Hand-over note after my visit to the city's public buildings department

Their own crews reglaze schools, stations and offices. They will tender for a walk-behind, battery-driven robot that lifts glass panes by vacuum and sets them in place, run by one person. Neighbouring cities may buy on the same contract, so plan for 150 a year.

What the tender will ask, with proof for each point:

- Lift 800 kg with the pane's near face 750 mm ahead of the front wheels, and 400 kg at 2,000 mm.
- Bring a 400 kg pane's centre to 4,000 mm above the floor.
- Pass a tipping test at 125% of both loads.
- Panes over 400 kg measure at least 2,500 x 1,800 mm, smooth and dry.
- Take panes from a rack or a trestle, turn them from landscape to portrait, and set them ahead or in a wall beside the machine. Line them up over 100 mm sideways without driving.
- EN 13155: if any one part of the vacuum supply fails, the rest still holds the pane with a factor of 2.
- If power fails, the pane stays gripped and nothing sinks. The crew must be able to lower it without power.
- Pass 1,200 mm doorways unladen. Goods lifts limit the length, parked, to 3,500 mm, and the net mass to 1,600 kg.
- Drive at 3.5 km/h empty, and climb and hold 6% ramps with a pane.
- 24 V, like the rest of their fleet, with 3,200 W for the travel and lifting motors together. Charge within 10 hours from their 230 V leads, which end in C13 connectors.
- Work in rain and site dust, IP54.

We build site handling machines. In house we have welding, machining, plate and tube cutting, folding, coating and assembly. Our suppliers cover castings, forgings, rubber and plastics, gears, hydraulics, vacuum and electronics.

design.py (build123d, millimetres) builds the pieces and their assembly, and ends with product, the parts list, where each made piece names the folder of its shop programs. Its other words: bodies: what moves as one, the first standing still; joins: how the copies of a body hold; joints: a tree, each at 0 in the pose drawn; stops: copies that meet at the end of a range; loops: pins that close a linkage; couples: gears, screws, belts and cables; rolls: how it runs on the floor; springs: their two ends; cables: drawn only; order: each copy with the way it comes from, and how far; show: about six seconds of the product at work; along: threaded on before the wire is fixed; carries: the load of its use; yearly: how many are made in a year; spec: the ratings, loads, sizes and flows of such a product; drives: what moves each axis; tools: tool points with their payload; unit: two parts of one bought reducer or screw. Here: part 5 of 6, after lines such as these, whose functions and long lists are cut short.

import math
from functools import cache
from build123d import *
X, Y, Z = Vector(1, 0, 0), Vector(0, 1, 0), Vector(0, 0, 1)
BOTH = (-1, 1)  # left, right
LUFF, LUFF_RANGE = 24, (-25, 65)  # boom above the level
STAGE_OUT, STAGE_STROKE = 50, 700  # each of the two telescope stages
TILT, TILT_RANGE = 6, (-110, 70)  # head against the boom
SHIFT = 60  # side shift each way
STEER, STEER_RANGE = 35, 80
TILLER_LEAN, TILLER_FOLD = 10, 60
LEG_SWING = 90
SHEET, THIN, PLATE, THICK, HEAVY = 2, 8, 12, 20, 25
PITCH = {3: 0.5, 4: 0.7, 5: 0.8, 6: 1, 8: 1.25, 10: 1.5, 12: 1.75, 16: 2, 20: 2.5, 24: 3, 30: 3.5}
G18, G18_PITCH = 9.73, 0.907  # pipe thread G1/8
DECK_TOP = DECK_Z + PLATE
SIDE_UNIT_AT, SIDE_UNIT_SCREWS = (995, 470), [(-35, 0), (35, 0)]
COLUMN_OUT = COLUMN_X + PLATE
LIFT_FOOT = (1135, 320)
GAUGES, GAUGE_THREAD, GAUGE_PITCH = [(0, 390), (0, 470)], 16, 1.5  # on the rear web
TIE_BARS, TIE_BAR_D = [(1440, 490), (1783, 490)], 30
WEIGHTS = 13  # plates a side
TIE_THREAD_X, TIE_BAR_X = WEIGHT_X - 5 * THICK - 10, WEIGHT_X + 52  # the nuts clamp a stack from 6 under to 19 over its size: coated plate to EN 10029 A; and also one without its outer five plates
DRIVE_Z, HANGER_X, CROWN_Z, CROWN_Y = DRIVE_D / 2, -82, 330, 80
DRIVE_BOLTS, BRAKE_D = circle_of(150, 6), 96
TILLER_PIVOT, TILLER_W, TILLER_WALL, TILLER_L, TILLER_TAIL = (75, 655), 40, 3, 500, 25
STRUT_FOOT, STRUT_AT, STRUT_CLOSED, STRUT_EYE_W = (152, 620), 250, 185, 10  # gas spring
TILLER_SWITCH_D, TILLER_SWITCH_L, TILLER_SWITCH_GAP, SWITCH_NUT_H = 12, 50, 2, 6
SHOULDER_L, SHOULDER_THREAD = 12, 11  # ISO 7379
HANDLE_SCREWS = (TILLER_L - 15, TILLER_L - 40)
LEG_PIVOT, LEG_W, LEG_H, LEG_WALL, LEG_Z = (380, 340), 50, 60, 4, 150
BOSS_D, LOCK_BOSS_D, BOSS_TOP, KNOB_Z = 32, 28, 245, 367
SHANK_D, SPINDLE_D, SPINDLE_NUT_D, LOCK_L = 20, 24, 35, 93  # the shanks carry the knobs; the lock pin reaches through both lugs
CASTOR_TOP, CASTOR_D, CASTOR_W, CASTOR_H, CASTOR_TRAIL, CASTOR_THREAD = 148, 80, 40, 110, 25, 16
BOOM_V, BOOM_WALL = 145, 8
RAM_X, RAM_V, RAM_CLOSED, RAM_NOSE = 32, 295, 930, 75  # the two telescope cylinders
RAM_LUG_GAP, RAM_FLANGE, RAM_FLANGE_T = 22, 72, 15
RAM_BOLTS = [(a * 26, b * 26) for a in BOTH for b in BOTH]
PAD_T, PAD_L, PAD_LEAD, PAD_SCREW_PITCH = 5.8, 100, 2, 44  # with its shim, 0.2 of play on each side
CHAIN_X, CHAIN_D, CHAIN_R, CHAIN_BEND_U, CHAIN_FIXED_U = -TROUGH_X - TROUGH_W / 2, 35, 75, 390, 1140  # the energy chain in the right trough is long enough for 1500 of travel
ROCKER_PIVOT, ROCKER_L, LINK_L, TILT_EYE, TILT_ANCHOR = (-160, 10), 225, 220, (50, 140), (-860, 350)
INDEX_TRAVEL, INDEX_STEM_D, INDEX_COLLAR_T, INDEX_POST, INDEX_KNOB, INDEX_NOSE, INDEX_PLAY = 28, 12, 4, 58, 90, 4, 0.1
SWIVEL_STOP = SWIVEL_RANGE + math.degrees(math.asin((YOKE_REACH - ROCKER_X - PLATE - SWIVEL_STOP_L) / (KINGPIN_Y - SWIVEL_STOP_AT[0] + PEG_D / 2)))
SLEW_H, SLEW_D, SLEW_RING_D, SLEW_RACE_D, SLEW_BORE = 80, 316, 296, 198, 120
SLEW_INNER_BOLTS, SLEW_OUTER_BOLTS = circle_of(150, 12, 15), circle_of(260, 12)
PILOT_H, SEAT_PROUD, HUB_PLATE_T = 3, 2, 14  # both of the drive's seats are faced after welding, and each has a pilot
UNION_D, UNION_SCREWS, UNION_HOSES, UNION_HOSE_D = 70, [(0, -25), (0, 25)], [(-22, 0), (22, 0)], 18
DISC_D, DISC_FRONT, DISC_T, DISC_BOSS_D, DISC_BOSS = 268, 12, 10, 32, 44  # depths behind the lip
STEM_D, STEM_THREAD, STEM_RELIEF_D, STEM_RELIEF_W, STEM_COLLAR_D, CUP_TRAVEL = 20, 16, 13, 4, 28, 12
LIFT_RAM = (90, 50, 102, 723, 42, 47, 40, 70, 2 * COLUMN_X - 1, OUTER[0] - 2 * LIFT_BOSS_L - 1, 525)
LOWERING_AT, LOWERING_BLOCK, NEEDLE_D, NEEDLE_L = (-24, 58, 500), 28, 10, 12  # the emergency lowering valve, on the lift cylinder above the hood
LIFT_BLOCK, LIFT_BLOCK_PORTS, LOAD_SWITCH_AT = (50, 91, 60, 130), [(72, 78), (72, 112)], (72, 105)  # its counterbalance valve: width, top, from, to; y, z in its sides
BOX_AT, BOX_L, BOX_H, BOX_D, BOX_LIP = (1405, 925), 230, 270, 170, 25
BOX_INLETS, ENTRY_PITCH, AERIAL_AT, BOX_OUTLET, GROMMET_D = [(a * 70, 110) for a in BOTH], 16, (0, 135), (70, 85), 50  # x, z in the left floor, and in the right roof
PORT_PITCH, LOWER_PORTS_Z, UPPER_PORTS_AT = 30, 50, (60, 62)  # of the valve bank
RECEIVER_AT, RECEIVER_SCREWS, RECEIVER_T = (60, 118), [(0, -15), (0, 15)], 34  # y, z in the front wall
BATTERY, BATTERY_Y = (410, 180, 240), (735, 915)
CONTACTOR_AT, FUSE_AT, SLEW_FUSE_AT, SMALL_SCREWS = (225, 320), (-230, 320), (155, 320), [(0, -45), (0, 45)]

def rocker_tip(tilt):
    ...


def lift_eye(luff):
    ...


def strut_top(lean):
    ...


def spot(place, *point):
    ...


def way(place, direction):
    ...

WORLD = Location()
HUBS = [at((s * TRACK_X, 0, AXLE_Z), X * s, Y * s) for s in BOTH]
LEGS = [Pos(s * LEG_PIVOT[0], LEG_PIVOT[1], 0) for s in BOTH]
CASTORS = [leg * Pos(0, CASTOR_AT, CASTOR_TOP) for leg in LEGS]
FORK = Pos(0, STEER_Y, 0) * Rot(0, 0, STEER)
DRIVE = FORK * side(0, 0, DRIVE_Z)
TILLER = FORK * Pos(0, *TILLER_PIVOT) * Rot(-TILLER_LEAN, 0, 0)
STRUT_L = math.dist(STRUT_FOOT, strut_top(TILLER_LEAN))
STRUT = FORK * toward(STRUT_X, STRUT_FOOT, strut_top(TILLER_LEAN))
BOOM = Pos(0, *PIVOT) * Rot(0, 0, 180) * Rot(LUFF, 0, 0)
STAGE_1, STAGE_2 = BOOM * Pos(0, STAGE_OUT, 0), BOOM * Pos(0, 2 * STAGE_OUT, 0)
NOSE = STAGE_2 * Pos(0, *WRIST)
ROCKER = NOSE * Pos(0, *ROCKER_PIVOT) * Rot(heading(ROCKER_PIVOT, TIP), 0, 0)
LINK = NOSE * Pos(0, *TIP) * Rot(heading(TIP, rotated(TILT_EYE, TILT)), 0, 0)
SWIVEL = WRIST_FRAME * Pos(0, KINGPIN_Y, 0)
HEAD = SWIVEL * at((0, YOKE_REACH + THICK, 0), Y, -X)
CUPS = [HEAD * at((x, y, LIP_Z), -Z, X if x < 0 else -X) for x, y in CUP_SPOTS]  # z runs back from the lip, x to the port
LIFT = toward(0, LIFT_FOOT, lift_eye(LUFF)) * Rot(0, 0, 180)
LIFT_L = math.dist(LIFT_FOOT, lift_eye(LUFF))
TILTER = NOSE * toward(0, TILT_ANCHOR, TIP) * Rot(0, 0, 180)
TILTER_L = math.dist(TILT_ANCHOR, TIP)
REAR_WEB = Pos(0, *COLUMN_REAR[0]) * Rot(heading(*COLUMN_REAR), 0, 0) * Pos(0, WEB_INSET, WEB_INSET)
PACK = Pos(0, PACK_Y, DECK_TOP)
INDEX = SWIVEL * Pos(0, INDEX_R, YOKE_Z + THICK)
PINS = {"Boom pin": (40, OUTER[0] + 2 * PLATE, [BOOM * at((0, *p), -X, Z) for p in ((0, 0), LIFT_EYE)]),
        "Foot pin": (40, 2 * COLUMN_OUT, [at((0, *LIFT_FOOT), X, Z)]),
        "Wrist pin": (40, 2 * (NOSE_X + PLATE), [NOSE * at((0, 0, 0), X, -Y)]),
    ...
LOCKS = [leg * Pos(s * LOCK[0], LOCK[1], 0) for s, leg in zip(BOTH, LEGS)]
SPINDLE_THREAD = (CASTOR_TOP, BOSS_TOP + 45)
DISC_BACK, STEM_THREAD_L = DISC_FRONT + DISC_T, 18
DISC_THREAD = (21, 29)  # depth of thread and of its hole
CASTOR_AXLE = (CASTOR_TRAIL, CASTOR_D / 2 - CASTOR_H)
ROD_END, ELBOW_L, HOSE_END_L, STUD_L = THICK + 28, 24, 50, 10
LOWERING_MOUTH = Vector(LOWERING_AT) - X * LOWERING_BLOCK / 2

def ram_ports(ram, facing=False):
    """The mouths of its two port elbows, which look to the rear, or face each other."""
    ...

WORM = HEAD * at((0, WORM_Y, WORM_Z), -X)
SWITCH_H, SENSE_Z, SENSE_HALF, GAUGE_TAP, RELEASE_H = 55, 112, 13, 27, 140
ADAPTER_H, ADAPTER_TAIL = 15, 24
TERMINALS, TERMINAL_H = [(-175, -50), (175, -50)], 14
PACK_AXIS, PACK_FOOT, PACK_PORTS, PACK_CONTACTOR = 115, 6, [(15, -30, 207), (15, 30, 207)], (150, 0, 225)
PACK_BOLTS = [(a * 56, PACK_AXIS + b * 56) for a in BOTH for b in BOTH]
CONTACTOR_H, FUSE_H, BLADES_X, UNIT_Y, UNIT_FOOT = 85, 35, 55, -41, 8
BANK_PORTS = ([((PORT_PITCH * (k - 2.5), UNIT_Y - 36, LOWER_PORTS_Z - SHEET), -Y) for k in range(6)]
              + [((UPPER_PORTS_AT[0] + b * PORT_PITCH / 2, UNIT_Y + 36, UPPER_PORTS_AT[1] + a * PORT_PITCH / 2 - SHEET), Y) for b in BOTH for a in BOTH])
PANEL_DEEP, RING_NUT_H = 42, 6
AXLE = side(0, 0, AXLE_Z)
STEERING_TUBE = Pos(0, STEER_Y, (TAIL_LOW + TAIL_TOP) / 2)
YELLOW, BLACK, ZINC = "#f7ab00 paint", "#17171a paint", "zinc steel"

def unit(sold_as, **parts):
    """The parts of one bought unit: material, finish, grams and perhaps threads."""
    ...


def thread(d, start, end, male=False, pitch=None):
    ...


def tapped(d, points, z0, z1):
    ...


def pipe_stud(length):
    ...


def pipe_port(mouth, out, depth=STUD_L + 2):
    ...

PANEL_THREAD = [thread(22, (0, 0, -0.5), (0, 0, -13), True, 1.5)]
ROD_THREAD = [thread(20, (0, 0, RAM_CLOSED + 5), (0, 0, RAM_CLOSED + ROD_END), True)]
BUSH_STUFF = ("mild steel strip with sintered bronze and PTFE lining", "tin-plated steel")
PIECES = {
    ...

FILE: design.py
    **unit("flanged composite bush 20 x 23 x 16.5, flange 30", Leg_bush=(*BUSH_STUFF, 16)),
    **unit("bronze thrust washer 40 x 62 x 3", Thrust_washer=("bronze", "bronze", 45)),
    **unit("parallel key DIN 6885 A 12 x 8 x 32", Key=("steel C45", "steel", 22)),
    **unit("shim ring 40 x 50 x 1, steel, DIN 988", Shim_ring=("steel", "steel", 5.5)),
    **unit("shoulder screw 8 x 12, M6, ISO 7379, 12.9", Shoulder_screw=("steel", "blackened steel", 12, [thread(6, (0, 0, 0), (0, 0, -SHOULDER_THREAD), True)])),
    **unit("rubber well nut M6 with brass insert, for a 13 mm hole", Well_nut=("rubber EPDM", "black rubber", 5, [thread(6, (0, 0, -4), (0, 0, -12))])),
    **unit("ribbed tube plug 60 x 60", Tube_plug=("LDPE", "black plastic", 22)),
    **unit("ribbed tube plug 60 x 50", Leg_plug=("LDPE", "black plastic", 19)),
    **unit("open ribbed tube insert 40 x 40", Arm_bush=("LDPE", "black plastic", 4)),
    **unit("rubber grommet 50 x 44 x 2", Grommet=("rubber EPDM", "black rubber", 6)),
    **unit("membrane cable entry for a 50 mm hole, six cables of 4 to 9 mm, IP65", Cable_entry=("rubber EPDM", "black rubber", 20)),
    **unit("EPDM foam strip 15 x 3, laid as a frame and pressed to 2", Box_gasket=("EPDM foam", "black rubber", 6)),
    **unit("end bracket for an energy chain 41 x 35, bend radius 75", Chain_end=("PA6-GF30", "black plastic", 25)),
    **unit("swaged hose end G1/4 for a 6 mm hydraulic hose, 400 bar", Hose_end=("steel", ZINC, 60, pipe_stud(STUD_L))),
    **unit("rubber grommet 20 x 14 x 3", Tiller_grommet=("rubber EPDM", "black rubber", 2)),
    **unit("rubber grommet 25 x 19 x 3", Rail_grommet=("rubber EPDM", "black rubber", 3)),
    **unit("rubber edge trim for 8 mm plate, as a ring of 50", Front_grommet=("rubber EPDM", "black rubber", 8)),
    **unit("rubber edge trim for 12 mm plate, as a ring of 70", Cheek_grommet=("rubber EPDM", "black rubber", 14)),
    **unit("hydraulic cylinder 40/25 x 120 with two pilot check valves, bushed eyes for 20 mm pins, 210 bar", Shift_barrel=("steel", BLACK, 2300), Shift_rod=("steel, hard chromed", "chrome", 1600)),
    **unit("hydraulic cylinder 90/50 x 525 with counterbalance valve and hand lowering valve, bushed eyes for 40 mm pins, 210 bar",
           Lift_barrel=("steel", BLACK, 16300, [pipe_port((LIFT_BLOCK[0] / 2, *LOAD_SWITCH_AT), X), pipe_port(ram_ports(LIFT_RAM)[1], -Z), thread(NEEDLE_D, LOWERING_MOUTH, LOWERING_AT, pitch=1)]),
           Lift_rod=("steel, hard chromed", "chrome", 12500), Lowering_knob=("steel", "#c01830 paint", 50, [thread(NEEDLE_D, (0, 0, 6), (0, 0, -NEEDLE_L), True, 1)])),
    **unit("hydraulic cylinder 80/40 x 365 with two counterbalance valves, bushed eyes for 30 mm pins, 210 bar", Tilt_barrel=("steel", BLACK, 10200), Tilt_rod=("steel, hard chromed", "chrome", 6400)),
    **unit("hydraulic cylinder 50/30 x 700 with counterbalance valve, rear eye, two oil ways through the rod, M20 rod end, 210 bar",
           First_stage_barrel=("steel", BLACK, 7000), First_stage_rod=("steel, hard chromed", "chrome", 5600, ROD_THREAD)),
    **unit("hydraulic cylinder 50/30 x 700 with counterbalance valve, front flange, M20 rod end, 210 bar",
           Second_stage_barrel=("steel", BLACK, 7000, tapped(10, RAM_BOLTS, RAM_CLOSED - RAM_NOSE, RAM_CLOSED - RAM_NOSE - RAM_FLANGE_T)), Second_stage_rod=("steel, hard chromed", "chrome", 5400, ROD_THREAD)),
    **unit("drive wheel 300 x 125 with round tread, 24 V 1200 W motor, planetary gearbox 40:1 and spring brake 16 N m, IP54",
           Drive_housing=("cast iron", "dark grey paint", 9500, tapped(10, DRIVE_BOLTS, HANGER_X, HANGER_X + 16)), Drive_stator=("steel and copper", "copper", 4700), Drive_rotor=("steel", "steel", 3100),
           Drive_brake=("steel", ZINC, 2600), Drive_wheel=("cast iron", "#9a9c9f paint", 15000), Drive_tyre=("rubber NR", "#232324 rubber", 4600)),
    **unit("gas strut 8/18, 400 N, 285 between its 8.1 mm eyes, stroke 100", Gas_spring_rod=("steel", "chrome", 76), Gas_spring_tube=("steel", "black paint", 108)),
    **unit("screw-in pressure switch G1/4 with damper, 24 V 2 A, opens over 13 MPa, IP67", Load_switch=("stainless steel", "stainless steel", 160, pipe_stud(THIN))),
    **unit("ring load cell 50 x 84 x 14, 20 kN, with damped amplifier 24 V 1 W and two adjustable switching outputs 0.2 A, IP67", Load_cell=("stainless steel", "stainless steel", 330)),
    **unit("inductive proximity switch M12x1, range 4 mm, 24 V 0.2 A, closing, IP67",
           Tiller_switch=("brass", "nickel", 28, [thread(TILLER_SWITCH_D, (0, 0, 0), (0, 0, TILLER_SWITCH_L - 8), True, 1)])),
    **unit("two-axis inclination switch 24 V 1 W with three adjustable 5 A relay contacts, IP67", Slope_switch=("PBT-GF30 V0", "black plastic", 110)),
    **unit("tiller head 24 V with throttle, belly switch, horn button and battery gauge, IP54", Tiller_head=("PA6-GF30", "#2c2e31 plastic", 1500, [thread(6, (0, 16.8, z - TILLER_L), (0, 1.8, z - TILLER_L)) for z in HANDLE_SCREWS]),
           Throttle_wing=("PA6", "#f2c018 plastic", 40), Belly_switch=("PA6", "#b3202c plastic", 90)),
    **unit("heavy-duty swivel castor 80 x 40, polyurethane on cast iron, stem M16 x 25, 400 kg", Castor_stem=("steel", ZINC, 220, [thread(CASTOR_THREAD, (0, 0, 0), (0, 0, 25), True)]), Castor_fork=("steel", ZINC, 520),
           Castor_wheel=("polyurethane", "#8c4a22 plastic", 750)),
    **unit("sealed lead-acid battery 12 V 120 Ah, M8 terminals", Battery=("ABS", "#2b2d30 plastic", 35000)),
    **unit("hydraulic power pack: 24 V 2000 W motor with contactor, both IP54, gear pump 2 cm3, relief valve 200 bar, filled 12 l tank", Pump_block=("aluminium", "aluminium", 8500),
           Oil_tank=("HDPE", "#d8d2b8 plastic", 11500, [thread(8, (-25, *p), (-50, *p)) for p in PACK_BOLTS]), Pump_motor=("steel", "black paint", 11500)),
    **unit("IEC appliance inlet C14, 10 A, with fuse, screwed, potted with moulded lead and sealing cap, IP54", Mains_inlet=("PA6", "black plastic", 45), Inlet_cap=("rubber EPDM", "black rubber", 5)),
    **unit("serrated lock washer M5, DIN 6798 A", Lock_washer=("spring steel", ZINC, 0.3)),
    **unit("crimp ring lug M5 for 1.5 mm2, DIN 46234", Earth_lug=("copper", "tin-plated steel", 0.9)),
    **unit("isolating battery charger, 230 V in, 24 V 18 A out, IP65", Charger=("aluminium", "aluminium", 2600)),
    **unit("sealed contactor 24 V 200 A, IP65", Main_contactor=("PBT-GF30 V0", "black plastic", 650)),
    **unit("gasketed fuse box with 200 A strip fuse and four blade fuses: 25, 7.5, 5 and 5 A, IP65", Main_fuse=("PBT-GF30 V0", "black plastic", 230)),
    **unit("gasketed fuse box with 30 A strip fuse, IP65", Slew_fuse=("PBT-GF30 V0", "black plastic", 120)),
    **unit("terminal box 110 x 80 x 30 with 24 terminals, IP65", Terminal_box=("aluminium", "grey paint", 350, tapped(6, SIDE_UNIT_SCREWS, 0, 12))),
    **unit("reversing DC motor controller 24 V, 15 A, limited to 26 A, with ramps and speed input, IP65", Slew_controller=("aluminium", "aluminium", 420, tapped(6, SIDE_UNIT_SCREWS, 0, 12))),
    **unit("diaphragm vacuum pump 24 V 60 W, 32 l/min, to -85 kPa, IP54", Vacuum_pump=("aluminium", "aluminium", 1900)),
    **unit("vacuum valve 3/2, open at rest, 24 V 5 W, with filter, water trap and gauge block, G1/4, IP65", Release_valve=("brass", "brass", 400, pipe_stud(THIN) + [pipe_port((0, -SENSE_HALF, SENSE_Z), -Y, STUD_L)])),
    **unit("check valve G1/4 with push-in end", Check_valve=("brass", "nickel", 60, pipe_stud(THIN))),
    **unit("vacuum switch G1/4, 24 V 5 A, on at -65 kPa, off at -70 kPa, IP65", Vacuum_switch=("brass", "black plastic", 110, pipe_stud(THIN))),
    **unit("electronic vacuum switch G1/4, 24 V 0.5 A, closed while powered and beyond -60 kPa, IP65", Cup_switch=("brass", "black plastic", 110, pipe_stud(THIN))),
    **unit("push-in bulkhead connector M16x1.5, G1/4 female, 6 mm tube",
           Gauge_adapter=("brass", "nickel", 50, [thread(GAUGE_THREAD, (0, 0, 0), (0, 0, -THIN - 2), True, GAUGE_PITCH), pipe_port((0, 0, ADAPTER_H), Z, ADAPTER_H - 1)])),
    **unit("vacuum gauge 63 mm, -100 to 0 kPa, rear stud G1/4", Vacuum_gauge=("steel", "stainless steel", 110, pipe_stud(11)), Gauge_dial=("aluminium", "white paint", 4)),
    **unit("mini ball valve with banjo G1/4 and 8 mm push-in end", Cup_valve=("brass", "nickel", 140), Banjo_screw=("brass", "nickel", 35, pipe_stud(9))),
    **unit("push-in fitting G1/8, 8 mm tube", Push_fitting=("brass", "#e6e6e6 plastic", 12, [thread(G18, (0, 0, 0), (0, 0, -6), True, G18_PITCH)])),
    **unit("traction controller 24 V 150 A with brake and horn outputs, interlock inputs and two speeds", Traction_controller=("aluminium", "black plastic", 1300)),
    **unit("hydraulic valve bank: proportional inlet flow valve with ramp amplifier, hand pump 6 cm3 with check valves, four 4/3 sections with flow limiters and latching hand overrides, sealed coils 24 V 22 W, G1/4, IP65",
           Valve_bank=("aluminium", "aluminium", 9000, [pipe_port(*port) for port in BANK_PORTS])),
    **unit("radio receiver 24 V with 13 relay outputs, speed output and stop relay", Radio_receiver=("PC", "grey plastic", 260, tapped(5, RECEIVER_SCREWS, 0, 12))),
    **unit("puck aerial M22, 433 MHz, IP67", Aerial=("PA6", "black plastic", 35, PANEL_THREAD)),
    **unit("radio remote with 11 buttons, two guarded release buttons, speed knob, stop mushroom and magnet back, IP65", Radio_remote=("PA6-GF30", "#e8501c plastic", 340), Remote_stop=("PA6", "#c01830 plastic", 10)),
    **unit("slim emergency stop button M22, latching, two opening contacts, 24 V 10 A, IP65", Stop_button=("PA6", "black plastic", 32, PANEL_THREAD), Stop_head=("PA6", "#c01830 plastic", 14)),
    **unit("key switch M22, three poles, 24 V 10 A, IP65", Key_switch=("PA6", "black plastic", 40, PANEL_THREAD)),
    **unit("buzzer M22, 24 V 0.5 W, 90 dB, IP65", Alarm=("PA6", "black plastic", 22, PANEL_THREAD)),
    **unit("electronic horn M22, 24 V 2 W, 100 dB, IP65", Horn=("PA6", "black plastic", 26, PANEL_THREAD)),
    **unit("fixing ring M22x1.5", Ring_nut=("PA6", "grey plastic", 2, [thread(22, (0, 0, 0), (0, 0, RING_NUT_H), pitch=1.5)])),
    **unit("worm slewing gearbox 9 inch, 61:1, self-locking, tilting moment 20 kN m, with 24 V 250 W motor and planetary stage 48:1, IP54",
           Slew_housing=("cast iron", BLACK, 9500), Slew_inner_ring=("steel", "steel", 10000), Slew_gear_ring=("steel", "blackened steel", 18000, tapped(12, SLEW_OUTER_BOLTS, SLEW_H, SLEW_H - 28)),
           Slew_worm=("steel", "steel", 1800), Gearmotor=("steel", YELLOW, 4200), Gearmotor_shaft=("steel", "steel", 1200)),
    **unit("two-passage rotary union for vacuum, 8 mm push-in ends", Union_body=("aluminium", "dark grey paint", 750, tapped(6, UNION_SCREWS, PILOT_H, PILOT_H + 14)), Union_rotor=("steel", "blackened steel", 900)),
}
PIECES["Cup disc"]["threads"] = [thread(STEM_THREAD, (0, 0, DISC_BOSS), (0, 0, DISC_BOSS - DISC_THREAD[0]))]
PIECES["Cup stem"]["threads"] = [thread(STEM_THREAD, (0, 0, DISC_BOSS - STEM_THREAD_L), (0, 0, DISC_BOSS - 4), True)]
PIECES["Castor spindle"]["threads"] = [thread(SPINDLE_D, (0, 0, SPINDLE_THREAD[0]), (0, 0, SPINDLE_THREAD[1]), True)]
PIECES["Tie bar"]["threads"] = [thread(TIE_BAR_D, (0, 0, s * TIE_BAR_X), (0, 0, s * TIE_THREAD_X), True) for s in BOTH]
PIECES["Spindle nut"]["threads"] = [thread(SPINDLE_D, (0, 0, 0), (0, 0, BOSS_TOP - LEG_Z - LEG_H))]


def n(*items):
    """Copies by name: "Rail 1-2" gives Rail-1 and Rail-2, "Rail 2" the second, "Deck" the only one."""
    names = []
    for item in items:
        piece, _, span = item.rpartition(" ") if item[-1].isdigit() else (item, "", "1")
        first, _, last = span.partition("-")
        names += [f"{piece}-{k}" for k in range(int(first), int(last or first) + 1)]
    return names


def cap(size, span):
    return [f"{size} cap {span}", f"{size} cap screw {span}"]


SIDES = ((1, "left", -1), (2, "right", 1))
BODIES = {
    "axle": n("Axle", "Guide bar", "Axle bracket 1-2", "Bracket boss 1-2", "Guide screw 1-2", "Shift lug 3-4", "Axle spacer 1-2", "Cone spacer 1-2", "Shim ring 1-2", "Bearing cone 1-4", *cap("Large", "6-7"), "Shift rod", "Shift pin 2", *cap("Small", 3)),
    "chassis": n("Stringer 1-2", "Axle tube", "Axle bush 1-2", "Wiper 1-2", "Guide bush 1-2", "Bumper", "Front plate", "Cross beam", "Deck", "Belly plate", "Side plate 1-2", "Bulkhead 1-2", "Battery stop 1-2", "Column cheek 1-2",
                 "Front web", "Rear web", "Pivot boss", "Pivot bush 1-2", "Tail plate 1-2", "Tail end", "Steering tube", "Steering peg 1", "Steering cup", "Top race", "Lower seal", "Upper seal", f"Counterweight 1-{2 * WEIGHTS}", "Tie bar 1-2",
                 "Tie washer 1-4", "Tie nut 1-4", "Shift lug 1-2", "Shift barrel", "Shift pin 1", *cap("Small", 2), "Hood", "Well nut 1-4", "Hood screw 1-4", "Nose cover", "Nose side 1-2", "Nose screw 1-2", "Leg lug 1-4",
                 "Leg stop 1-2", "Lock tab 1-2", "Lock boss 1-2", "Leg pin 1-2", *cap("Small", "4-5"), "Battery 1-2", "Battery strap", "Strap pad 1-4", "Stop pad 1-2", "Strap screw 1-2", "Pump block", "Oil tank", "Pump motor", "Pack bolt 1-4", "Pack screw 1-4",
                 "Charger", "Main contactor", "Main fuse", "Vacuum pump 1-2", "Deck screw 1-12", "Tank foot 1-2", "Tank shell 1-2", "Tank lid 1-2", "Tank screw 1-4", "Release valve 1-2", "Check valve 1-2",
                 "Vacuum switch 1-2", "Vacuum gauge 1-2", "Gauge dial 1-2", "Control box", "Valve box", "Box screw 1-4", "Clinch nut 1-4", "Box cover", "Cover screw 1-12", "Grommet", "Traction controller",
                 "Valve bank", "Unit screw 1-8", "Standoff 1-6", "Relay board", "Board screw 1-6", "Radio receiver", "Receiver screw 1-2", "Stop button", "Stop head", "Key switch", "Alarm", "Horn", "Ring nut 1-5", "Radio remote",
                 "Foot pin", *cap("Large", 3), "Nose ledge", "Front grommet", "Cheek grommet 1-2", "Leg rib 1-2", "Inlet plate", "Mains inlet", "Inlet screw 1-2", "Lock washer", "Earth lug", "Earth screw",
                 "Grease nipple", "Pin keeper 3", "Inlet cap", "Slew fuse", "Terminal box", "Slew controller", "Side screw 1-4", "Cup switch 1-2", "Gauge adapter 1-2",
                 "Box front", "Box rear", "Box frame", "Box gasket", "Box lid", "Cable entry 1-2", "Aerial", "Remote stop", "Hose end 1-10"),
    "fork": n("Fork crown", "Fork hanger", "Steering kingpin", "Kingpin screw 1-8", "Steering peg 2-3", "Load cell", "Seal ring", "Steering cone", "Top ring", "Drive housing", "Drive stator", "Drive brake", "Drive screw 1-6", "Steering spacer", "Key", "Tiller block",
              "Tiller ear 1-2", "Tiller stop 1-2", *cap("Large", 8), "Tiller pin", *cap("Small", 6), "Shoulder screw 1", "Shim ring 3", "Tiller switch", "Switch nut 1-2"),
    "drive wheel": n("Drive wheel", "Drive tyre"),
    "drive rotor": n("Drive rotor"),
    "tiller": n("Tiller tube", "Tiller grommet", "Tiller boss", "Strut post", "Shoulder screw 2", "Tiller head", "Throttle wing 1-2", "Belly switch", "Handle screw 1-2"),
    "gas spring rod": n("Gas spring rod"),
    "gas spring tube": n("Gas spring tube"),
    "lift barrel": n("Lift barrel", "Lowering knob", "Load switch", "Hose end 11"),
    "lift rod": n("Lift rod"),
    "outer boom": n("Outer boom", "Boom end", "Boom ear 1-2", "Lift lug 1-2", "Lift boss 1-2", "Lug web", "Ram lug 1-2", "Outer collar", "Trough post 1-4", "Trough 1-2", "Trough screw 1-4", "Mouth shim 1-4", "Mouth pad 1-4", "Mouth washer 1-8", "Mouth screw 1-8",
                    "First stage barrel", "Ram pin", *cap("Small", 1), "Boom pin 1-2", *cap("Large", "1-2"), "Pin keeper 1-2", "Slope switch", "Slope screw 1-2", "Chain end 1", "Chain screw 1-2", "Chain nut 1-2"),
    "middle boom": n("Middle boom", "Middle collar", "Mouth shim 5-8", "Mouth pad 5-8", "Mouth washer 9-16", "Mouth screw 9-16", "Tail shim 1-4", "Tail pad 1-4", "Pad screw 1-8", "First stage rod", "Rod nut 1", "Second stage barrel", "Flange screw 1-4"),
    "inner boom": n("Inner boom", "Rod collar", "Tail shim 5-8", "Tail pad 5-8", "Pad screw 9-16", "Second stage rod", "Rod nut 2", "Nose packer 1-2", "Nose cheek 1-2", "Wrist pin", *cap("Large", 4), "Nose pin 1-2", *cap("Medium", "1-2"),
                    "Nose end", "Nose floor", "Nose web", "Nose keeper 1-3", "Chain arm", "Arm bush 1-2", "Chain end 2", "Arm screw 1-2"),
    "tilt barrel": n("Tilt barrel"),
    "tilt rod": n("Tilt rod"),
    "rocker": n("Rocker 1-2", "Rocker boss", "Rocker bush 1-2", "Link pin 1", *cap("Medium", 3), "Pin keeper 5"),
    "links": n("Tilt link 1-2", "Link bush 1-4"),
    "wrist": n("Tilt plate 1-2", "Wrist boss", "Kingpin tube", "Quadrant", "Pivot bush 3-6", "Link pin 2", "Link spacer", *cap("Medium", 4), "Pin keeper 6", "Swivel stop 1-2"),
    "yoke": n("Yoke plate 1-2", "Slew base", "Thrust washer 1-2", "Swivel pin", *cap("Large", 5), "Slew housing", "Slew inner ring", "Gearmotor", "Slew screw 1-12", "Union body", "Union screw 1-2",
              "Index lug", "Index post 1-2", "Index bridge", "Bridge screw 1-2", "Index spring", "Pin keeper 4", "Shim ring 4-5", "Hose bush"),
    "index pin": n("Index pin", *cap("Small", 15)),
    "worm": n("Slew worm", "Gearmotor shaft"),
    "ladder": n("Slew gear ring", "Union rotor", "Hub plate", "Hub screw 1-10", "Strap post 1-2", "Union strap", "Post screw 1-2", "Rail 1-2", "Manifold rung 1-2", "Rung 1-2", "Cup stub 1-4", "Rail flange 1-4", "Cup bar 1-2",
                "Clamp plate 1-4", "Clamp screw 1-16", "Rail grommet 1-4", "Tube plug 1-8", "Push fitting 1-10", "Cup bush 1-8", "Cup spring 1-8"),
    **{f"cup {k}": n(f"Cup stem {k}", f"Cup disc {k}", f"Cup pad {k}", f"Cup valve {k}", f"Banjo screw {k}", *cap("Small", 6 + k)) for k in range(1, 9)},
}
for k, hand, _ in SIDES:
    two, five = f"{2 * k - 1}-{2 * k}", f"{5 * k - 4}-{5 * k}"
    BODIES |= {f"{hand} wheels": n(f"Hub {k}", f"Bearing cup {two}", f"Shaft seal {k}", f"Hub cap {k}", f"Rim {two}", f"Tyre {two}", f"Wheel bolt {five}", f"Wheel nut {five}"),
               f"{hand} leg": n(f"Leg {k}", f"Leg boss {k}", f"Leg tab {k}", f"Leg bush {two}", f"Leg plug {k}", f"Spindle nut {k}"),
               f"{hand} lock pin": n(f"Lock pin {k}", *cap("Medium", 4 + k)),
               f"{hand} spindle": n(f"Castor spindle {k}", f"Castor stem {k}", *cap("Medium", 6 + k)),
               f"{hand} castor": n(f"Castor fork {k}"),
               f"{hand} castor wheel": n(f"Castor wheel {k}")}


def join(how, these, *those):
    return [[a, b, how] for a in n(these) for b in n(*those)]


def in_turn(how, these, those):
    """Each of these with its equal share of those."""
    a, b = n(these), n(those)
    return [[a[k * len(a) // len(b)], other, how] for k, other in enumerate(b)]


# MAG fillet welds; the corners of the nose cover and the control box are TIG welded. The well nuts swell in the hood as their screws are drawn, and grommets hold by their lips; neither is a join
JOINS = [
    *join("weld", "Stringer 1-2", "Axle tube", "Bumper", "Front plate", "Cross beam", "Deck"), *join("weld", "Stringer 2", "Shift lug 1-2"), *join("weld", "Axle bracket 1", "Shift lug 3-4"),
    *join("weld", "Column cheek 1-2", "Front web", "Rear web", "Pivot boss", "Tail plate 1-2", "Tail end", "Cross beam", "Deck"), *join("weld", "Tail plate 1-2", "Steering tube"), *join("weld", "Tail plate 1", "Steering peg 1"),
    *in_turn("weld", "Column cheek 1-2", "Bulkhead 1-2"), *in_turn("weld", "Side plate 1-2", "Bulkhead 1-2"), *join("weld", "Deck", "Front plate", "Bulkhead 1-2", "Side plate 1-2", "Battery stop 1-2"),
    *join("weld", "Belly plate", "Stringer 1-2", "Front plate", "Cross beam", "Column cheek 1-2", "Bulkhead 1-2"),
    *join("weld", "Front plate", "Side plate 1-2"), *in_turn("weld", "Side plate 1-2", "Leg lug 1-4"), *in_turn("weld", "Side plate 1-2", "Leg stop 1-2"), *in_turn("weld", "Side plate 1-2", "Lock tab 1-2"),
    *in_turn("weld", "Lock tab 1-2", "Lock boss 1-2"), *in_turn("weld", "Leg 1-2", "Leg tab 1-2"), *in_turn("weld", "Leg 1-2", "Spindle nut 1-2"), *join("weld", "Nose cover", "Nose side 1-2"),
    *in_turn("weld", "Stringer 1-2", "Leg rib 1-2"), *in_turn("weld", "Side plate 1-2", "Leg rib 1-2"), *join("weld", "Deck", "Leg rib 1-2"), *in_turn("weld", "Leg 1-2", "Leg boss 1-2"),
    *join("weld", "Front plate", "Nose ledge"), *join("weld", "Bulkhead 1", "Inlet plate"), *in_turn("weld", "Tank shell 1-2", "Tank foot 1-2"), *in_turn("weld", "Tank shell 1-2", "Tank lid 1-2"),
    *join("weld", "Fork crown", "Fork hanger", "Steering peg 2-3"), *join("weld", "Tiller ear 1-2", "Tiller block", "Tiller stop 1-2"), *join("weld", "Tiller tube", "Tiller boss", "Strut post"),
    *join("weld", "Outer boom", "Boom end", "Boom ear 1-2", "Lift lug 1-2", "Ram lug 1-2", "Outer collar", "Trough post 1-4"), *join("weld", "Lift lug 1-2", "Lug web"), *in_turn("weld", "Lift lug 1-2", "Lift boss 1-2"),
    *join("weld", "Middle boom", "Middle collar"), *join("weld", "Inner boom", "Rod collar", "Nose packer 1-2"), *in_turn("weld", "Nose packer 1-2", "Nose cheek 1-2"),
    *join("weld", "Nose end", "Inner boom", "Nose floor", "Nose web"), *join("weld", "Nose floor", "Nose web"), *join("weld", "Nose cheek 1-2", "Nose end", "Nose floor", "Nose web"),
    *join("weld", "Rocker 1-2", "Rocker boss"), *join("weld", "Tilt plate 1-2", "Wrist boss", "Kingpin tube", "Quadrant"), *join("weld", "Yoke plate 1-2", "Slew base"),
    *join("weld", "Rail 1-2", "Manifold rung 1-2", "Rung 1-2", "Hub plate"), *join("weld", "Hub plate", "Manifold rung 1-2"), *in_turn("weld", "Rail 1-2", "Cup stub 1-4"),
    *join("weld", "Rail 1", "Rail flange 1", "Rail flange 3"), *join("weld", "Rail 2", "Rail flange 2", "Rail flange 4"),
    *in_turn("weld", "Axle bracket 1-2", "Bracket boss 1-2"), *in_turn("weld", "Tilt plate 1-2", "Swivel stop 1-2"), *join("weld", "Slew base", "Index lug"), *join("weld", "Rod collar", "Chain arm"),
    *[j for k, plate in enumerate(("Boom ear 1", "Lift lug 1", "Column cheek 2", "Yoke plate 2", "Rocker 2", "Tilt plate 2"), 1) for j in join("weld", plate, f"Pin keeper {k}")], *join("weld", "Nose cheek 2", "Nose keeper 1-3"),
    *join("weld", "Control box", "Box front", "Box rear", "Box frame"), *join("weld", "Box frame", "Box front", "Box rear"),
    *join("press", "Axle tube", "Axle bush 1-2", "Wiper 1-2"), *in_turn("press", "Stringer 1-2", "Guide bush 1-2"), *in_turn("press", "Hub 1-2", "Bearing cup 1-4"), *in_turn("press", "Hub 1-2", "Shaft seal 1-2"),
    *in_turn("press", "Hub 1-2", "Hub cap 1-2"), *join("press", "Steering tube", "Steering cup", "Top race", "Lower seal", "Upper seal"), *join("press", "Pivot boss", "Pivot bush 1-2"), *join("press", "Wrist boss", "Pivot bush 3-4"),
    *join("press", "Kingpin tube", "Pivot bush 5-6"), *join("press", "Rocker boss", "Rocker bush 1-2"), *in_turn("press", "Tilt link 1-2", "Link bush 1-4"), *in_turn("press", "Leg boss 1-2", "Leg bush 1-4"),
    *in_turn("press", "Leg 1-2", "Leg plug 1-2"), *join("press", "Chain arm", "Arm bush 1-2"), *join("press", "Control box", "Standoff 1-6", "Cable entry 1-2"), *join("press", "Valve box", "Clinch nut 1-4"),
    *join("press", "Yoke plate 1", "Hose bush"), *join("glue", "Battery strap", "Strap pad 1-4"), *in_turn("glue", "Battery stop 1-2", "Stop pad 1-2"), *join("magnet", "Box cover", "Radio remote"), *in_turn("overmould", "Cup disc 1-8", "Cup pad 1-8"),
    *[j for k, arm in enumerate(("Cup stub 1", "Cup bar 1", "Cup stub 2", "Cup bar 2", "Cup stub 3", "Cup bar 1", "Cup stub 4", "Cup bar 2"), 1) for j in join("press", arm, f"Cup bush {k}", f"Tube plug {k}")],
]

# ---- Joints
ALONG, BOOM_UP, AHEAD, HEAD_UP = way(BOOM, Y), way(BOOM, Z), way(HEAD, Z), way(HEAD, Y)
FORK_X, TILLER_UP, TILLER_BACK = way(FORK, X), way(TILLER, Z), way(TILLER, Y)
SPINDLE_DROP = CASTOR_TOP - CASTOR_H


def joint(name, kind, on, moves, place, axis, span=None, **more):
    return {"name": name, "type": kind, "on": on, "moves": moves, "at": list(place.position), "axis": list(axis), **({"range": list(span)} if span else {}), **more}


def less(span, value):
    return [end - value for end in span]


def loop(a, b, place, axis):
    return {"between": [a, b], "at": list(place.position), "axis": list(axis)}


def stop(name, value, *between):
    return {"joint": name, "at": value, "between": n(*between)}


STAGE_RANGE = less((0, STAGE_STROKE), STAGE_OUT)
JOINTS = [
    # Cylinders end on their own pistons. The two telescope stages share one valve, and the freer one moves first; each is given its own axis
    joint("side shift", "slide", "axle", "chassis", AXLE, X, (-SHIFT, SHIFT)),
    joint("luff", "hinge", "chassis", "outer boom", BOOM, -X, less(LUFF_RANGE, LUFF)),
    joint("telescope 1", "slide", "outer boom", "middle boom", STAGE_1 * Pos(0, 0, BOOM_V), ALONG, STAGE_RANGE),
    joint("telescope 2", "slide", "middle boom", "inner boom", STAGE_2 * Pos(0, 0, BOOM_V), ALONG, STAGE_RANGE),
    joint("tilt", "hinge", "inner boom", "wrist", NOSE, -X, less(TILT_RANGE, TILT)),
    # The head is swivelled by hand while its pin stands plumb; otherwise the load bears on the lock pin, with 42 kN at most
    joint("swivel", "hinge", "wrist", "yoke", SWIVEL, HEAD_UP, (-SWIVEL_STOP, SWIVEL_STOP), after={"swivel lock": INDEX_TRAVEL}, holds_by=n("Index pin", "Quadrant")),
    joint("swivel lock", "slide", "yoke", "index pin", INDEX, HEAD_UP, (0, INDEX_TRAVEL)),
    joint("rotation", "hinge", "yoke", "ladder", HEAD, AHEAD, (-180, 180)),
    joint("worm", "hinge", "yoke", "worm", WORM, -X),
    joint("lift barrel", "hinge", "chassis", "lift barrel", LIFT, X),
    joint("lift rod", "slide", "lift barrel", "lift rod", LIFT, way(LIFT, Z), less([math.dist(LIFT_FOOT, lift_eye(a)) for a in LUFF_RANGE], LIFT_L)),
    joint("tilt barrel", "hinge", "inner boom", "tilt barrel", TILTER, X),
    joint("tilt rod", "slide", "tilt barrel", "tilt rod", TILTER, way(TILTER, Z), less([math.dist(TILT_ANCHOR, rocker_tip(a)) for a in TILT_RANGE[::-1]], TILTER_L)),
    joint("rocker", "hinge", "inner boom", "rocker", ROCKER, X),
    joint("links", "hinge", "rocker", "links", LINK, X),
    joint("steering", "hinge", "chassis", "fork", STEERING_TUBE, Z, less((-STEER_RANGE, STEER_RANGE), STEER), holds_by="hand"),
    joint("travel", "hinge", "fork", "drive wheel", DRIVE, FORK_X),
    joint("drive rotor", "hinge", "fork", "drive rotor", DRIVE, FORK_X),
    joint("tiller", "hinge", "fork", "tiller", TILLER, -FORK_X, (0, TILLER_FOLD), holds_by="hand"),
    joint("gas spring foot", "hinge", "fork", "gas spring rod", STRUT, FORK_X),
    joint("gas spring", "slide", "gas spring rod", "gas spring tube", STRUT, way(STRUT, Z), (math.dist(STRUT_FOOT, strut_top(TILLER_LEAN + TILLER_FOLD)) - STRUT_L, 0)),
    *[joint(f"cup {k}", "slide", "ladder", f"cup {k}", cup, -AHEAD, (0, CUP_TRAVEL)) for k, cup in enumerate(CUPS, 1)],
]

STOPS = [stop("steering", -STEER_RANGE - STEER, "Steering peg 1", "Steering peg 3"), stop("steering", STEER_RANGE - STEER, "Steering peg 1", "Steering peg 2"),
         stop("tiller", 0, "Tiller tube", "Tiller stop 1"), stop("tiller", TILLER_FOLD, "Tiller tube", "Tiller stop 2"),
         stop("swivel", SWIVEL_STOP, "Swivel stop 1", "Slew base"), stop("swivel", -SWIVEL_STOP, "Swivel stop 2", "Slew base"),
         *[stop(f"telescope {k}", end, f"{ram} stage rod", f"{ram} stage barrel") for k, ram in ((1, "First"), (2, "Second")) for end in STAGE_RANGE],
         *[stop("side shift", s * SHIFT, "Shift rod", "Shift barrel") for s in BOTH],
         stop("swivel lock", 0, "Index pin", "Yoke plate 2"), stop("swivel lock", INDEX_TRAVEL, "Index pin", "Index bridge"),
         *[s for k in range(1, 9) for s in (stop(f"cup {k}", 0, f"Small cap {6 + k}", f"Cup bush {k}"), stop(f"cup {k}", CUP_TRAVEL, f"Cup stem {k}", f"Cup bush {k}"))]]
for k, hand, s in SIDES:
    JOINTS += [joint(f"{hand} wheels", "hinge", "axle", f"{hand} wheels", HUBS[k - 1], X),
               joint(f"{hand} lock pin", "slide", "chassis", f"{hand} lock pin", LOCKS[k - 1] * Pos(0, 0, BOSS_TOP), Z, (0, LOCK_L + 5), loose=True),
               joint(f"{hand} leg", "hinge", "chassis", f"{hand} leg", LEGS[k - 1] * Pos(0, 0, LEG_Z), Z * -s, (0, LEG_SWING), holds_by=n(f"Lock pin {k}", f"Leg tab {k}")),
               # The floor ends the spindle's travel; over a hollow it runs on until its knob meets the nut
               joint(f"{hand} spindle", "screw", f"{hand} leg", f"{hand} spindle", CASTORS[k - 1], -Z, (0, 360 * SPINDLE_DROP / PITCH[SPINDLE_D]), pitch=PITCH[SPINDLE_D]),
               joint(f"{hand} castor", "hinge", f"{hand} spindle", f"{hand} castor", CASTORS[k - 1], Z),
               joint(f"{hand} castor wheel", "hinge", f"{hand} castor", f"{hand} castor wheel", CASTORS[k - 1] * Pos(0, *CASTOR_AXLE), X)]
    STOPS += [stop(f"{hand} leg", value, f"Leg {k}", f"Leg stop {k}") for value in (0, LEG_SWING)]


# ---- Order of assembly. Each weldment is finished and coated before anything else goes into it; welding stands among the other steps
def put(direction, travel, *items, **more):
    names = [name for item in items for name in ([item] if item.startswith("@") else n(item))]
    return [{"put": names, **({"from": list(direction), "travel": travel} if direction else {}), **more}]


def first(*items):
    return put(None, 0, *items)


def group(name, *steps):
    return [{"group": name, "steps": [step for some in steps for step in some]}]


def from_both(axis, travel, piece, start=1, each=1):
    """The first copies come from against the axis, the next from along it."""
    return put(-axis, travel, f"{piece} {start}-{start + each - 1}") + put(axis, travel, f"{piece} {start + each}-{start + 2 * each - 1}")


def capped(direction, size, span):
    return put(direction, 15, f"{size} cap {span}") + put(direction, 30, f"{size} cap screw {span}")


def pinned(direction, pin, size, span):
    return put(direction, PINS[pin.rstrip(" 12")][1] + 5, pin) + capped(-direction, size, span)


WALLS = (-BOOM_UP, -X, BOOM_UP, X)


def tail_pads(start):
    return [step for k, out in enumerate(WALLS, start) for step in put(out, 20, f"Tail shim {k}") + put(out, 20, f"Tail pad {k}") + put(out, 20, f"Pad screw {2 * k - 1}-{2 * k}")]


def mouth_pads(start, *moving):
    """They go in while the section is drawn out."""
    aside = {name: list(ALONG * 400) for name in n(*moving)}
    four, eight = f"{start}-{start + 3}", f"{2 * start - 1}-{2 * start + 6}"
    return [step for name in (f"Mouth shim {four}", f"Mouth pad {four}", f"Mouth washer {eight}", f"Mouth screw {eight}") for step in put(ALONG, PAD_L + 10, name, aside=aside)]


def front_wheels(k, out):
    inner, outer, five = 2 * k - 1, 2 * k, f"{5 * k - 4}-{5 * k}"
    return (group(f"wheels {k}", first(f"Hub {k}"), put(-out, 40, f"Bearing cup {inner}", f"Bearing cone {inner}"), put(-out, 20, f"Shaft seal {k}"), put(out, 100, f"Cone spacer {k}"), put(out, 40, f"Shim ring {k}"),
                  put(out, 40, f"Bearing cup {outer}", f"Bearing cone {outer}"),
                  put(-out, 110, f"Rim {inner}", f"Tyre {inner}"), put(out, 110, f"Rim {outer}", f"Tyre {outer}"), put(-out, 100, f"Wheel bolt {five}"), put(out, 100, f"Wheel nut {five}"))
            + put(out, 180, f"Axle spacer {k}") + put(out, 200, f"@wheels {k}") + capped(out, "Large", 5 + k) + put(out, 60, f"Hub cap {k}"))


def support_leg(k, out):
    return (group(f"leg {k}", first(f"Leg {k}"), put(Z, 70, f"Leg boss {k}"), put(-out, 20, f"Leg tab {k}"), put(Z, 20, f"Spindle nut {k}"), from_both(Z, 20, "Leg bush", 2 * k - 1), put(Y, 20, f"Leg plug {k}"),
                  put(Z, 140, f"Castor spindle {k}"), put(-Z, 30, f"Castor stem {k}", f"Castor fork {k}", f"Castor wheel {k}"), capped(Z, "Medium", 6 + k))
            + put(out, 150, f"@leg {k}") + pinned(Z, f"Leg pin {k}", "Small", 3 + k)
            + group(f"lock pin {k}", first(f"Lock pin {k}"), capped(Z, "Medium", 4 + k)) + put(Z, LOCK_L + 5, f"@lock pin {k}"))


def vacuum_tank(k):
    return (group(f"tank {k}", first(f"Tank foot {k}"), put(Z, 20, f"Tank shell {k}"), put(Z, 20, f"Tank lid {k}"), put(Z, 20, f"Release valve {k}", f"Check valve {k}", f"Vacuum switch {k}"), put(-Y, 20, f"Cup switch {k}"))
            + put(Z, 450, f"@tank {k}"))


def cup(k):
    return group(f"cup {k}", first(f"Cup disc {k}"), put(AHEAD, 30, f"Cup pad {k}"), put(-AHEAD, 30, f"Cup stem {k}"), put(-AHEAD, 30, f"Cup valve {k}"), put(-AHEAD, 50, f"Banjo screw {k}"),
                 put(-AHEAD, 130, f"Cup spring {k}")) + put(AHEAD, 100, f"@cup {k}")


MIDDLE_SECTION = ("Middle boom", "Middle collar", "Tail shim 1-4", "Tail pad 1-4", "Pad screw 1-8", "Second stage barrel", "Second stage rod", "Flange screw 1-4")
INNER_SECTION = ("Inner boom", "Rod collar", "Chain arm", "Nose packer 1-2", "Nose cheek 1-2", "Nose end", "Nose floor", "Nose web", "Nose keeper 1-3", "Tail shim 5-8", "Tail pad 5-8", "Pad screw 9-16")
ORDER = [step for some in (
    # the chassis is welded first
    first("Axle tube"), from_both(X, 30, "Stringer"), put(-X, 60, "Shift lug 1-2"), put(-Y, 20, "Bumper"), put(Z, 130, "Cross beam"), put(Z, 220, "Front plate"), put(Z, 20, "Nose ledge"),
    group("column", first("Steering tube"), from_both(Z, 30, "Tail plate"), put(-Z, 30, "Steering peg 1"), from_both(X, 30, "Column cheek"), put(Y, 30, "Tail end"), put(-Y, 60, "Front web"), put(Y, 60, "Rear web"), put(X, 150, "Pivot boss")),
    put(Y, 200, "@column"), put(Z, 1050, "Deck"), put(X, 20, "Pin keeper 3"), put(Y, 700, "Bulkhead 1-2"), put(-Z, 20, "Belly plate"), put(Z, 20, "Battery stop 1-2", "Inlet plate"), from_both(X, 140, "Leg rib"), from_both(X, 20, "Side plate"),
    from_both(X, 30, "Leg stop"), from_both(X, 60, "Leg lug", each=2), from_both(X, 30, "Lock tab"), put(Z, 20, "Lock boss 1-2"),
    from_both(X, 60, "Axle bush"), from_both(X, 20, "Wiper"), from_both(X, 20, "Guide bush"), from_both(X, 50, "Pivot bush"), from_both(X, 20, "Cheek grommet"), put(-Y, 20, "Front grommet", "Grease nipple"),
    # front axle
    put(X, 700, "Axle"), put(X, 500, "Guide bar"), put(Z, 90, "Shift barrel", "Shift rod"), pinned(Y, "Shift pin 1", "Small", 2),
    group("bracket 1", first("Axle bracket 1"), put(-X, 40, "Bracket boss 1"), put(X, 20, "Shift lug 3-4")), put(-X, 250, "@bracket 1"),
    group("bracket 2", first("Axle bracket 2"), put(X, 40, "Bracket boss 2")), put(X, 200, "@bracket 2"), from_both(X, 50, "Guide screw"), pinned(Y, "Shift pin 2", "Small", 3),
    front_wheels(1, -X), front_wheels(2, X),
    # fork and tiller
    group("fork", first("Fork crown"), put(-Z, 20, "Fork hanger"), put(Z, 20, "Steering peg 2-3"), put(Z, 40, "Steering kingpin"), put(-Z, 50, "Kingpin screw 1-8"), put(Z, 280, "Load cell"), put(Z, 270, "Seal ring"),
          put(FORK_X, 250, "Drive housing", "Drive stator", "Drive rotor", "Drive brake", "Drive wheel", "Drive tyre"), put(-FORK_X, 50, "Drive screw 1-6")),
    put(-Z, 40, "Steering cup", "Steering cone"), put(-Z, 20, "Lower seal"), put(-Z, 500, "@fork"), put(Z, 90, "Top race", "Top ring"), put(Z, 70, "Steering spacer"), put(Z, 70, "Upper seal"), put(Z, 70, "Shim ring 3"), put(FORK_X, 20, "Key"),
    group("tiller foot", first("Tiller block"), from_both(FORK_X, 20, "Tiller ear"), put(Z, 60, "Tiller stop 1"), put(-Z, 60, "Tiller stop 2"), put(FORK_X, 30, "Tiller switch"), put(-FORK_X, 12, "Switch nut 1"), put(FORK_X, 40, "Switch nut 2")),
    put(Z, 60, "@tiller foot"), capped(Z, "Large", 8),
    group("tiller", first("Tiller tube"), put(FORK_X, 70, "Tiller boss"), put(FORK_X, 20, "Strut post"), put(-FORK_X, 20, "Tiller grommet"), put(TILLER_UP, 60, "Tiller head", "Throttle wing 1-2", "Belly switch"), put(TILLER_BACK, 20, "Handle screw 1-2")),
    put(TILLER_UP, 120, "@tiller"), pinned(-FORK_X, "Tiller pin", "Small", 6), put(FORK_X, 30, "Gas spring rod", "Gas spring tube"), put(FORK_X, 30, "Shoulder screw 1-2"),
    # legs, counterweights and lift cylinder
    support_leg(1, -X), support_leg(2, X), put(X, 2 * TIE_BAR_X, "Tie bar 1-2"),
    *[put(X * s, TIE_BAR_X, f"Counterweight {(k - 1) * WEIGHTS + i}") for k, _, s in SIDES for i in range(1, WEIGHTS + 1)],
    *[put(X * s, 60, f"{piece} {k}", f"{piece} {k + 2}") for piece in ("Tie washer", "Tie nut") for k, _, s in SIDES],
    group("lift cylinder", first("Lift barrel", "Lift rod", "Lowering knob"), put(-X, 20, "Load switch"), put(-way(LIFT, Z), 20, "Hose end 11")), put(way(LIFT, Z), 400, "@lift cylinder"), pinned(X, "Foot pin", "Large", 3),
    # under the hood
    group("power pack", first("Pump block", "Oil tank", "Pump motor"), put(X, 330, "Pack bolt 1-4")), put(Z, 450, "@power pack"),
    put(Z, 250, "Pack screw 1-4"), put(Z, 450, "Charger", "Main contactor", "Main fuse", "Slew fuse", "Vacuum pump 1-2"), put(Z, 120, "Deck screw 1-12"),
    vacuum_tank(1), vacuum_tank(2), put(Z, 350, "Tank screw 1-4"), put(Z, 20, "Stop pad 1-2"), put(Z, 450, "Battery 1"), put(Z, 450, "Battery 2"),
    group("battery strap", first("Battery strap"), put(-Z, 260, "Strap pad 1-4")), put(Z, 260, "@battery strap"), put(Z, 260, "Strap screw 1-2"),
    put(Z, 300, "Terminal box", "Slew controller"), from_both(X, 20, "Side screw", each=2),
    put(Y, 60, "Mains inlet", "Inlet cap"), put(Y, 20, "Inlet screw 1-2"), put(-Y, 10, "Lock washer"), put(-Y, 10, "Earth lug"), put(-Y, 15, "Earth screw"),
    put(way(REAR_WEB, -Z), 30, "Gauge adapter 1-2"), put(way(REAR_WEB, -Z), 30, "Vacuum gauge 1", "Gauge dial 1"), put(way(REAR_WEB, -Z), 30, "Vacuum gauge 2", "Gauge dial 2"),
    group("control box", first("Control box"), put(X, 20, "Standoff 1-6"), put(-Y, 20, "Box front"), put(Y, 20, "Box rear"), put(-X, 20, "Box frame"), put(-Z, 20, "Cable entry 1-2", in_place="opened")), put(-X, 30, "@control box"),
    group("valve box", first("Valve box"), put(-X, 20, "Clinch nut 1-4"), put(Z, 20, "Grommet", in_place="opened")), put(X, 30, "@valve box"), from_both(X, 30, "Box screw", each=2),
    put(-X, 200, "Traction controller"), put(X, 200, "Valve bank"), from_both(X, 90, "Unit screw", each=4), put(-Z, 70, "Hose end 1-6"), put(Z, 20, "Hose end 7-10"), put(-X, 200, "Relay board"), put(-X, 20, "Board screw 1-6"),
    put(Z, 60, "Stop button", "Stop head"), put(Z, 60, "Key switch", "Alarm"), put(-Z, 45, "Ring nut 1-3"), put(-Z, 60, "Aerial", "Horn"), put(Z, 45, "Ring nut 4-5"),
    [{"put": n("Radio receiver"), "path": [[0, 20, 0], [-120, 0, 0]]}], put(-Y, 20, "Receiver screw 1-2"),
    put(-X, 20, "Box gasket"), put(-X, 20, "Box lid"), put(X, 180, "Box cover"), put(-X, 20, "Cover screw 1-8"), put(X, 20, "Cover screw 9-12"), put(Y, 20, "Radio remote", "Remote stop"),
    # boom
    group("boom", first("Outer boom"), put(-ALONG, 20, "Boom end"), put(ALONG, 20, "Outer collar"), put(BOOM_UP, 20, "Ram lug 1-2"), from_both(-X, 20, "Boom ear"), from_both(-X, 20, "Lift lug"), put(-BOOM_UP, 100, "Lift boss 1-2"), put(-BOOM_UP, 100, "Lug web"),
          from_both(-X, 20, "Trough post", each=2), put(X, 20, "Pin keeper 1-2"), put(-ALONG, 20, "Slope switch"), put(-ALONG, 20, "Slope screw 1-2"),
          put(BOOM_UP, 80, "First stage barrel", "First stage rod"), pinned(X, "Ram pin", "Small", 1),
          group("middle", first("Middle boom"), put(ALONG, 20, "Middle collar"), tail_pads(1), put(-ALONG, 220, "Second stage barrel", "Second stage rod"), put(ALONG, 40, "Flange screw 1-4")),
          put(ALONG, 1400, "@middle"), mouth_pads(1, *MIDDLE_SECTION), put(ALONG, 30, "Rod nut 1"),
          group("inner", first("Inner boom"), put(ALONG, 400, "Rod collar"), put(-ALONG, 40, "Chain arm"), put(ALONG, 20, "Nose end"), from_both(-X, 20, "Nose packer"), from_both(-X, 20, "Nose cheek"),
                put(-BOOM_UP, 20, "Nose floor"), put(BOOM_UP, 400, "Nose web"), put(-X, 20, "Nose keeper 1-3"), tail_pads(5)),
          put(ALONG, 1400, "@inner"), mouth_pads(5, *INNER_SECTION), put(ALONG, 30, "Rod nut 2")),
    put(BOOM_UP, 200, "@boom"), pinned(X, "Boom pin 1", "Large", 1), pinned(X, "Boom pin 2", "Large", 2),
    group("right trough", first("Trough 1"), put(BOOM_UP, 80, "Chain end 1"), put(BOOM_UP, 80, "Chain screw 1-2"), put(-BOOM_UP, 20, "Chain nut 1-2")), put(X, 30, "@right trough"), put(-X, 30, "Trough 2"),
    from_both(-X, 20, "Trough screw", each=2), from_both(ALONG, 20, "Arm bush"), put(BOOM_UP, 40, "Chain end 2"), put(BOOM_UP, 20, "Arm screw 1-2"),
    # tilt linkage and swivel
    group("linkage", first("Rocker boss"), from_both(-X, 30, "Rocker"), put(-X, 20, "Pin keeper 5"), from_both(-X, 40, "Rocker bush"),
          *[group(f"link {k}", first(f"Tilt link {k}"), put(X, 20, f"Link bush {2 * k - 1}-{2 * k}")) + put(BOOM_UP, 100, f"@link {k}") for k in (1, 2)],
          put(-way(TILTER, Z), 100, "Tilt barrel", "Tilt rod"), pinned(-X, "Link pin 1", "Medium", 3)),
    put(BOOM_UP, 450, "@linkage"), pinned(-X, "Nose pin 1", "Medium", 1), pinned(-X, "Nose pin 2", "Medium", 2),
    group("wrist", first("Kingpin tube"), put(HEAD_UP, 30, "Quadrant"), from_both(-X, 70, "Tilt plate"), put(X, 110, "Wrist boss"), from_both(-X, 20, "Swivel stop"), put(-X, 20, "Pin keeper 6"),
          from_both(-X, 50, "Pivot bush", 3), from_both(HEAD_UP, 50, "Pivot bush", 5)),
    put(AHEAD, 200, "@wrist"), pinned(-X, "Wrist pin", "Large", 4), put(HEAD_UP, 80, "Link spacer"), pinned(-X, "Link pin 2", "Medium", 4), from_both(HEAD_UP, 10, "Thrust washer"), from_both(HEAD_UP, 10, "Shim ring", 4),
    group("yoke", first("Slew base"), put(-AHEAD, 20, "Yoke plate 1-2", "Index lug"), put(HEAD_UP, 20, "Pin keeper 4"), put(HEAD_UP, 25, "Hose bush"), put(AHEAD, 40, "Union body", "Union rotor"), put(-AHEAD, 40, "Union screw 1-2")),
    put(AHEAD, 200, "@yoke"), pinned(HEAD_UP, "Swivel pin", "Large", 5),
    put(HEAD_UP, 60, "Index pin"), put(HEAD_UP, 100, "Index spring"), put(HEAD_UP, 20, "Index post 1-2"), put(HEAD_UP, 40, "Index bridge"), put(HEAD_UP, 90, "Bridge screw 1-2"), capped(HEAD_UP, "Small", 15),
    put(AHEAD, 150, "Slew housing", "Slew inner ring", "Slew gear ring", "Slew worm", "Gearmotor", "Gearmotor shaft"), put(AHEAD, 110, "Slew screw 1-12"),
    # ladder and cups
    group("ladder", first("Hub plate"), from_both(X, 20, "Manifold rung"), from_both(HEAD_UP, 20, "Rail"), put(AHEAD, 70, "Rung 1-2"), from_both(HEAD_UP, 20, "Cup stub", each=2), from_both(X, 20, "Rail flange", each=2),
          from_both(X, 20, "Cup bar"), from_both(X, 20, "Clamp plate", each=2), from_both(X, 80, "Clamp screw", each=8),
          put(HEAD_UP, 20, "Rail grommet 1-2"), put(-HEAD_UP, 20, "Rail grommet 3-4"), from_both(HEAD_UP, 20, "Tube plug", each=4), put(AHEAD, 70, "Cup bush 1-8"),
          put(X, 15, "Push fitting 1", "Push fitting 7-10"), put(-X, 15, "Push fitting 2-6")),
    put(AHEAD, 100, "@ladder"), put(AHEAD, 90, "Hub screw 1-10"), put(AHEAD, 60, "Strap post 1-2"), put(AHEAD, 30, "Union strap"), put(AHEAD, 100, "Post screw 1-2"),
    *[cup(k) for k in range(1, 9)], capped(-AHEAD, "Small", "7-14"),
    # covers
    group("nose cover", first("Nose cover"), from_both(X, 20, "Nose side")), put(Z, 250, "@nose cover"), put(-Y, 20, "Nose screw 1-2"),
    group("hood", first("Hood"), from_both(X, 20, "Well nut", each=2)), [{"put": ["@hood"], "path": [[0, -150, 0], [0, 0, 300]]}], from_both(X, 30, "Hood screw", each=2),
) for step in some]


# ================================================================ Cables and hoses
# Cords and harnesses hold several cores each, all are tied down every 300 mm, and rubber boots cover the open studs; cores, ties and boots are left out

def waypoint(body, place, point, direction):
    return [body, [round(v, 1) for v in spot(place, *point)], [round(v, 3) for v in way(place, direction.normalized())]]


def run(body, place, r, *corners):
    """A stretch that is tied to one body, with bends of radius r."""
    points = [Vector(*c) for c in corners]
    ways = [(b - a).normalized() for a, b in zip(points, points[1:])]
    marks = [(points[0], ways[0])]
    for corner, before, after in zip(points[1:], ways, ways[1:]):
        back = r * math.tan(math.radians(before.get_angle(after)) / 2)
        marks += [(corner - before * back, before), (corner + after * back, after)] if back > 4 else [(corner, before + after)]
    marks.append((points[-1], ways[-1]))
    return [waypoint(body, place, p, d) for k, (p, d) in enumerate(marks) if k == 0 or (p - marks[k - 1][0]).length > 5]


def fixed(r, *corners):
    return run("chassis", WORLD, r, *corners)


def spiral(*guides):
    """A spiral lead that hangs in a bow through three points, from the left trough to under the nose; it stretches with the telescope."""
    steps, marks, bow = 4 * SPIRAL_TURNS, [], Edge.make_three_point_arc(*guides)
    for k in range(steps + 1):
        f, turn = k / steps, math.pi * (k + 1) / 2
        across = Plane(bow @ f, X - (bow % f) * (bow % f).X, bow % f)
        out, onward = (across.x_dir * math.cos(a) - across.y_dir * math.sin(a) for a in (turn, turn + math.pi / 2))
        end = (k == steps) - (k == 0)  # the first and the last quarter turn are drawn out
        direction = onward + across.z_dir * (abs(end) * 1.5 + bow.length / (2 * math.pi * SPIRAL_R * SPIRAL_TURNS))
        marks.append(waypoint(("outer boom", "middle boom", "inner boom")[min(int(3 * f), 2)], BOOM, across.origin + out * SPIRAL_R + across.z_dir * end * SPIRAL_R, direction))
    return marks


def under_nose(x):
    """The spiral's tail, which hangs on in a free bow to the yoke."""
    return [waypoint("inner boom", NOSE, (x, *TAIL_AT), Vector(0, 1, -0.4))]


def line(kind, *stretches):
    return {"d": kind[0], "finish": kind[1], "through": [mark for stretch in stretches for mark in stretch]}


OIL, AIR, GAUGE_LINE = (13, "black rubber"), (8, "#dcdcd8 plastic"), (6, "#dcdcd8 plastic")
PLUS_35, MINUS_35, PLUS_16, MINUS_16 = (11, "#a81c1c rubber"), (11, "black rubber"), (8, "#a81c1c rubber"), (8, "black rubber")  # by square millimetres
HARNESS, CORD, LEAD_WIRE = (9, "black rubber"), (7, "black rubber"), (4, "black rubber")
EARTH_WIRE = (3, "#7fb521 plastic")
CHAIN = (CHAIN_D, "black plastic")
OIL_R, POWER_R, AIR_R, SMALL_R = 42, 36, 28, 14  # bend radii
SPIRAL_R, SPIRAL_TURNS = 26, 22
HOSE_ARCH = (720, 520)  # u, v: the first stage's front hose arches over its cylinder
TAIL_AT, TAIL_DROP = (-280, -100), 150  # u, v from the wrist pin; and how far below it the tails leave the yoke

# Where they start, cross and end
POLE_X, POLE_Z = TERMINALS[1][0], DECK_TOP + BATTERY[2] + 8
POLE_Y = (BATTERY_Y[0] + TERMINALS[0][1], BATTERY_Y[1] - TERMINALS[0][1])
FUSE_TOP, CONTACTOR_TOP = (DECK_TOP + h + TERMINAL_H for h in (FUSE_H, CONTACTOR_H))
STUD_IN, STUD_OUT = CONTACTOR_AT[1] - 18, CONTACTOR_AT[1] + 18
STARTER_X, _, STARTER_TOP = spot(PACK, *PACK_CONTACTOR)
MOTOR_TOP = DECK_TOP + PACK_AXIS + 63.5
FRONT_INLET, REAR_INLET, HALF_ENTRY = *(BOX_AT[0] + x for x, _ in BOX_INLETS), ENTRY_PITCH / 2
POWER_LANE, SIGNAL_LANE = (-COLUMN_OUT - BOX_INLETS[0][1] + s * HALF_ENTRY for s in (1, -1))  # x, through the left box's floor
OIL_LANE, BANK_LANE = COLUMN_OUT + LOWER_PORTS_Z, COLUMN_OUT + 26  # x, through the right box's
BANK_LOW, CONTROLLER_Z, CONTROLLER_X = BOX_AT[1] + UNIT_Y - 36, BOX_AT[1] + UNIT_Y, -COLUMN_OUT - SHEET - 65
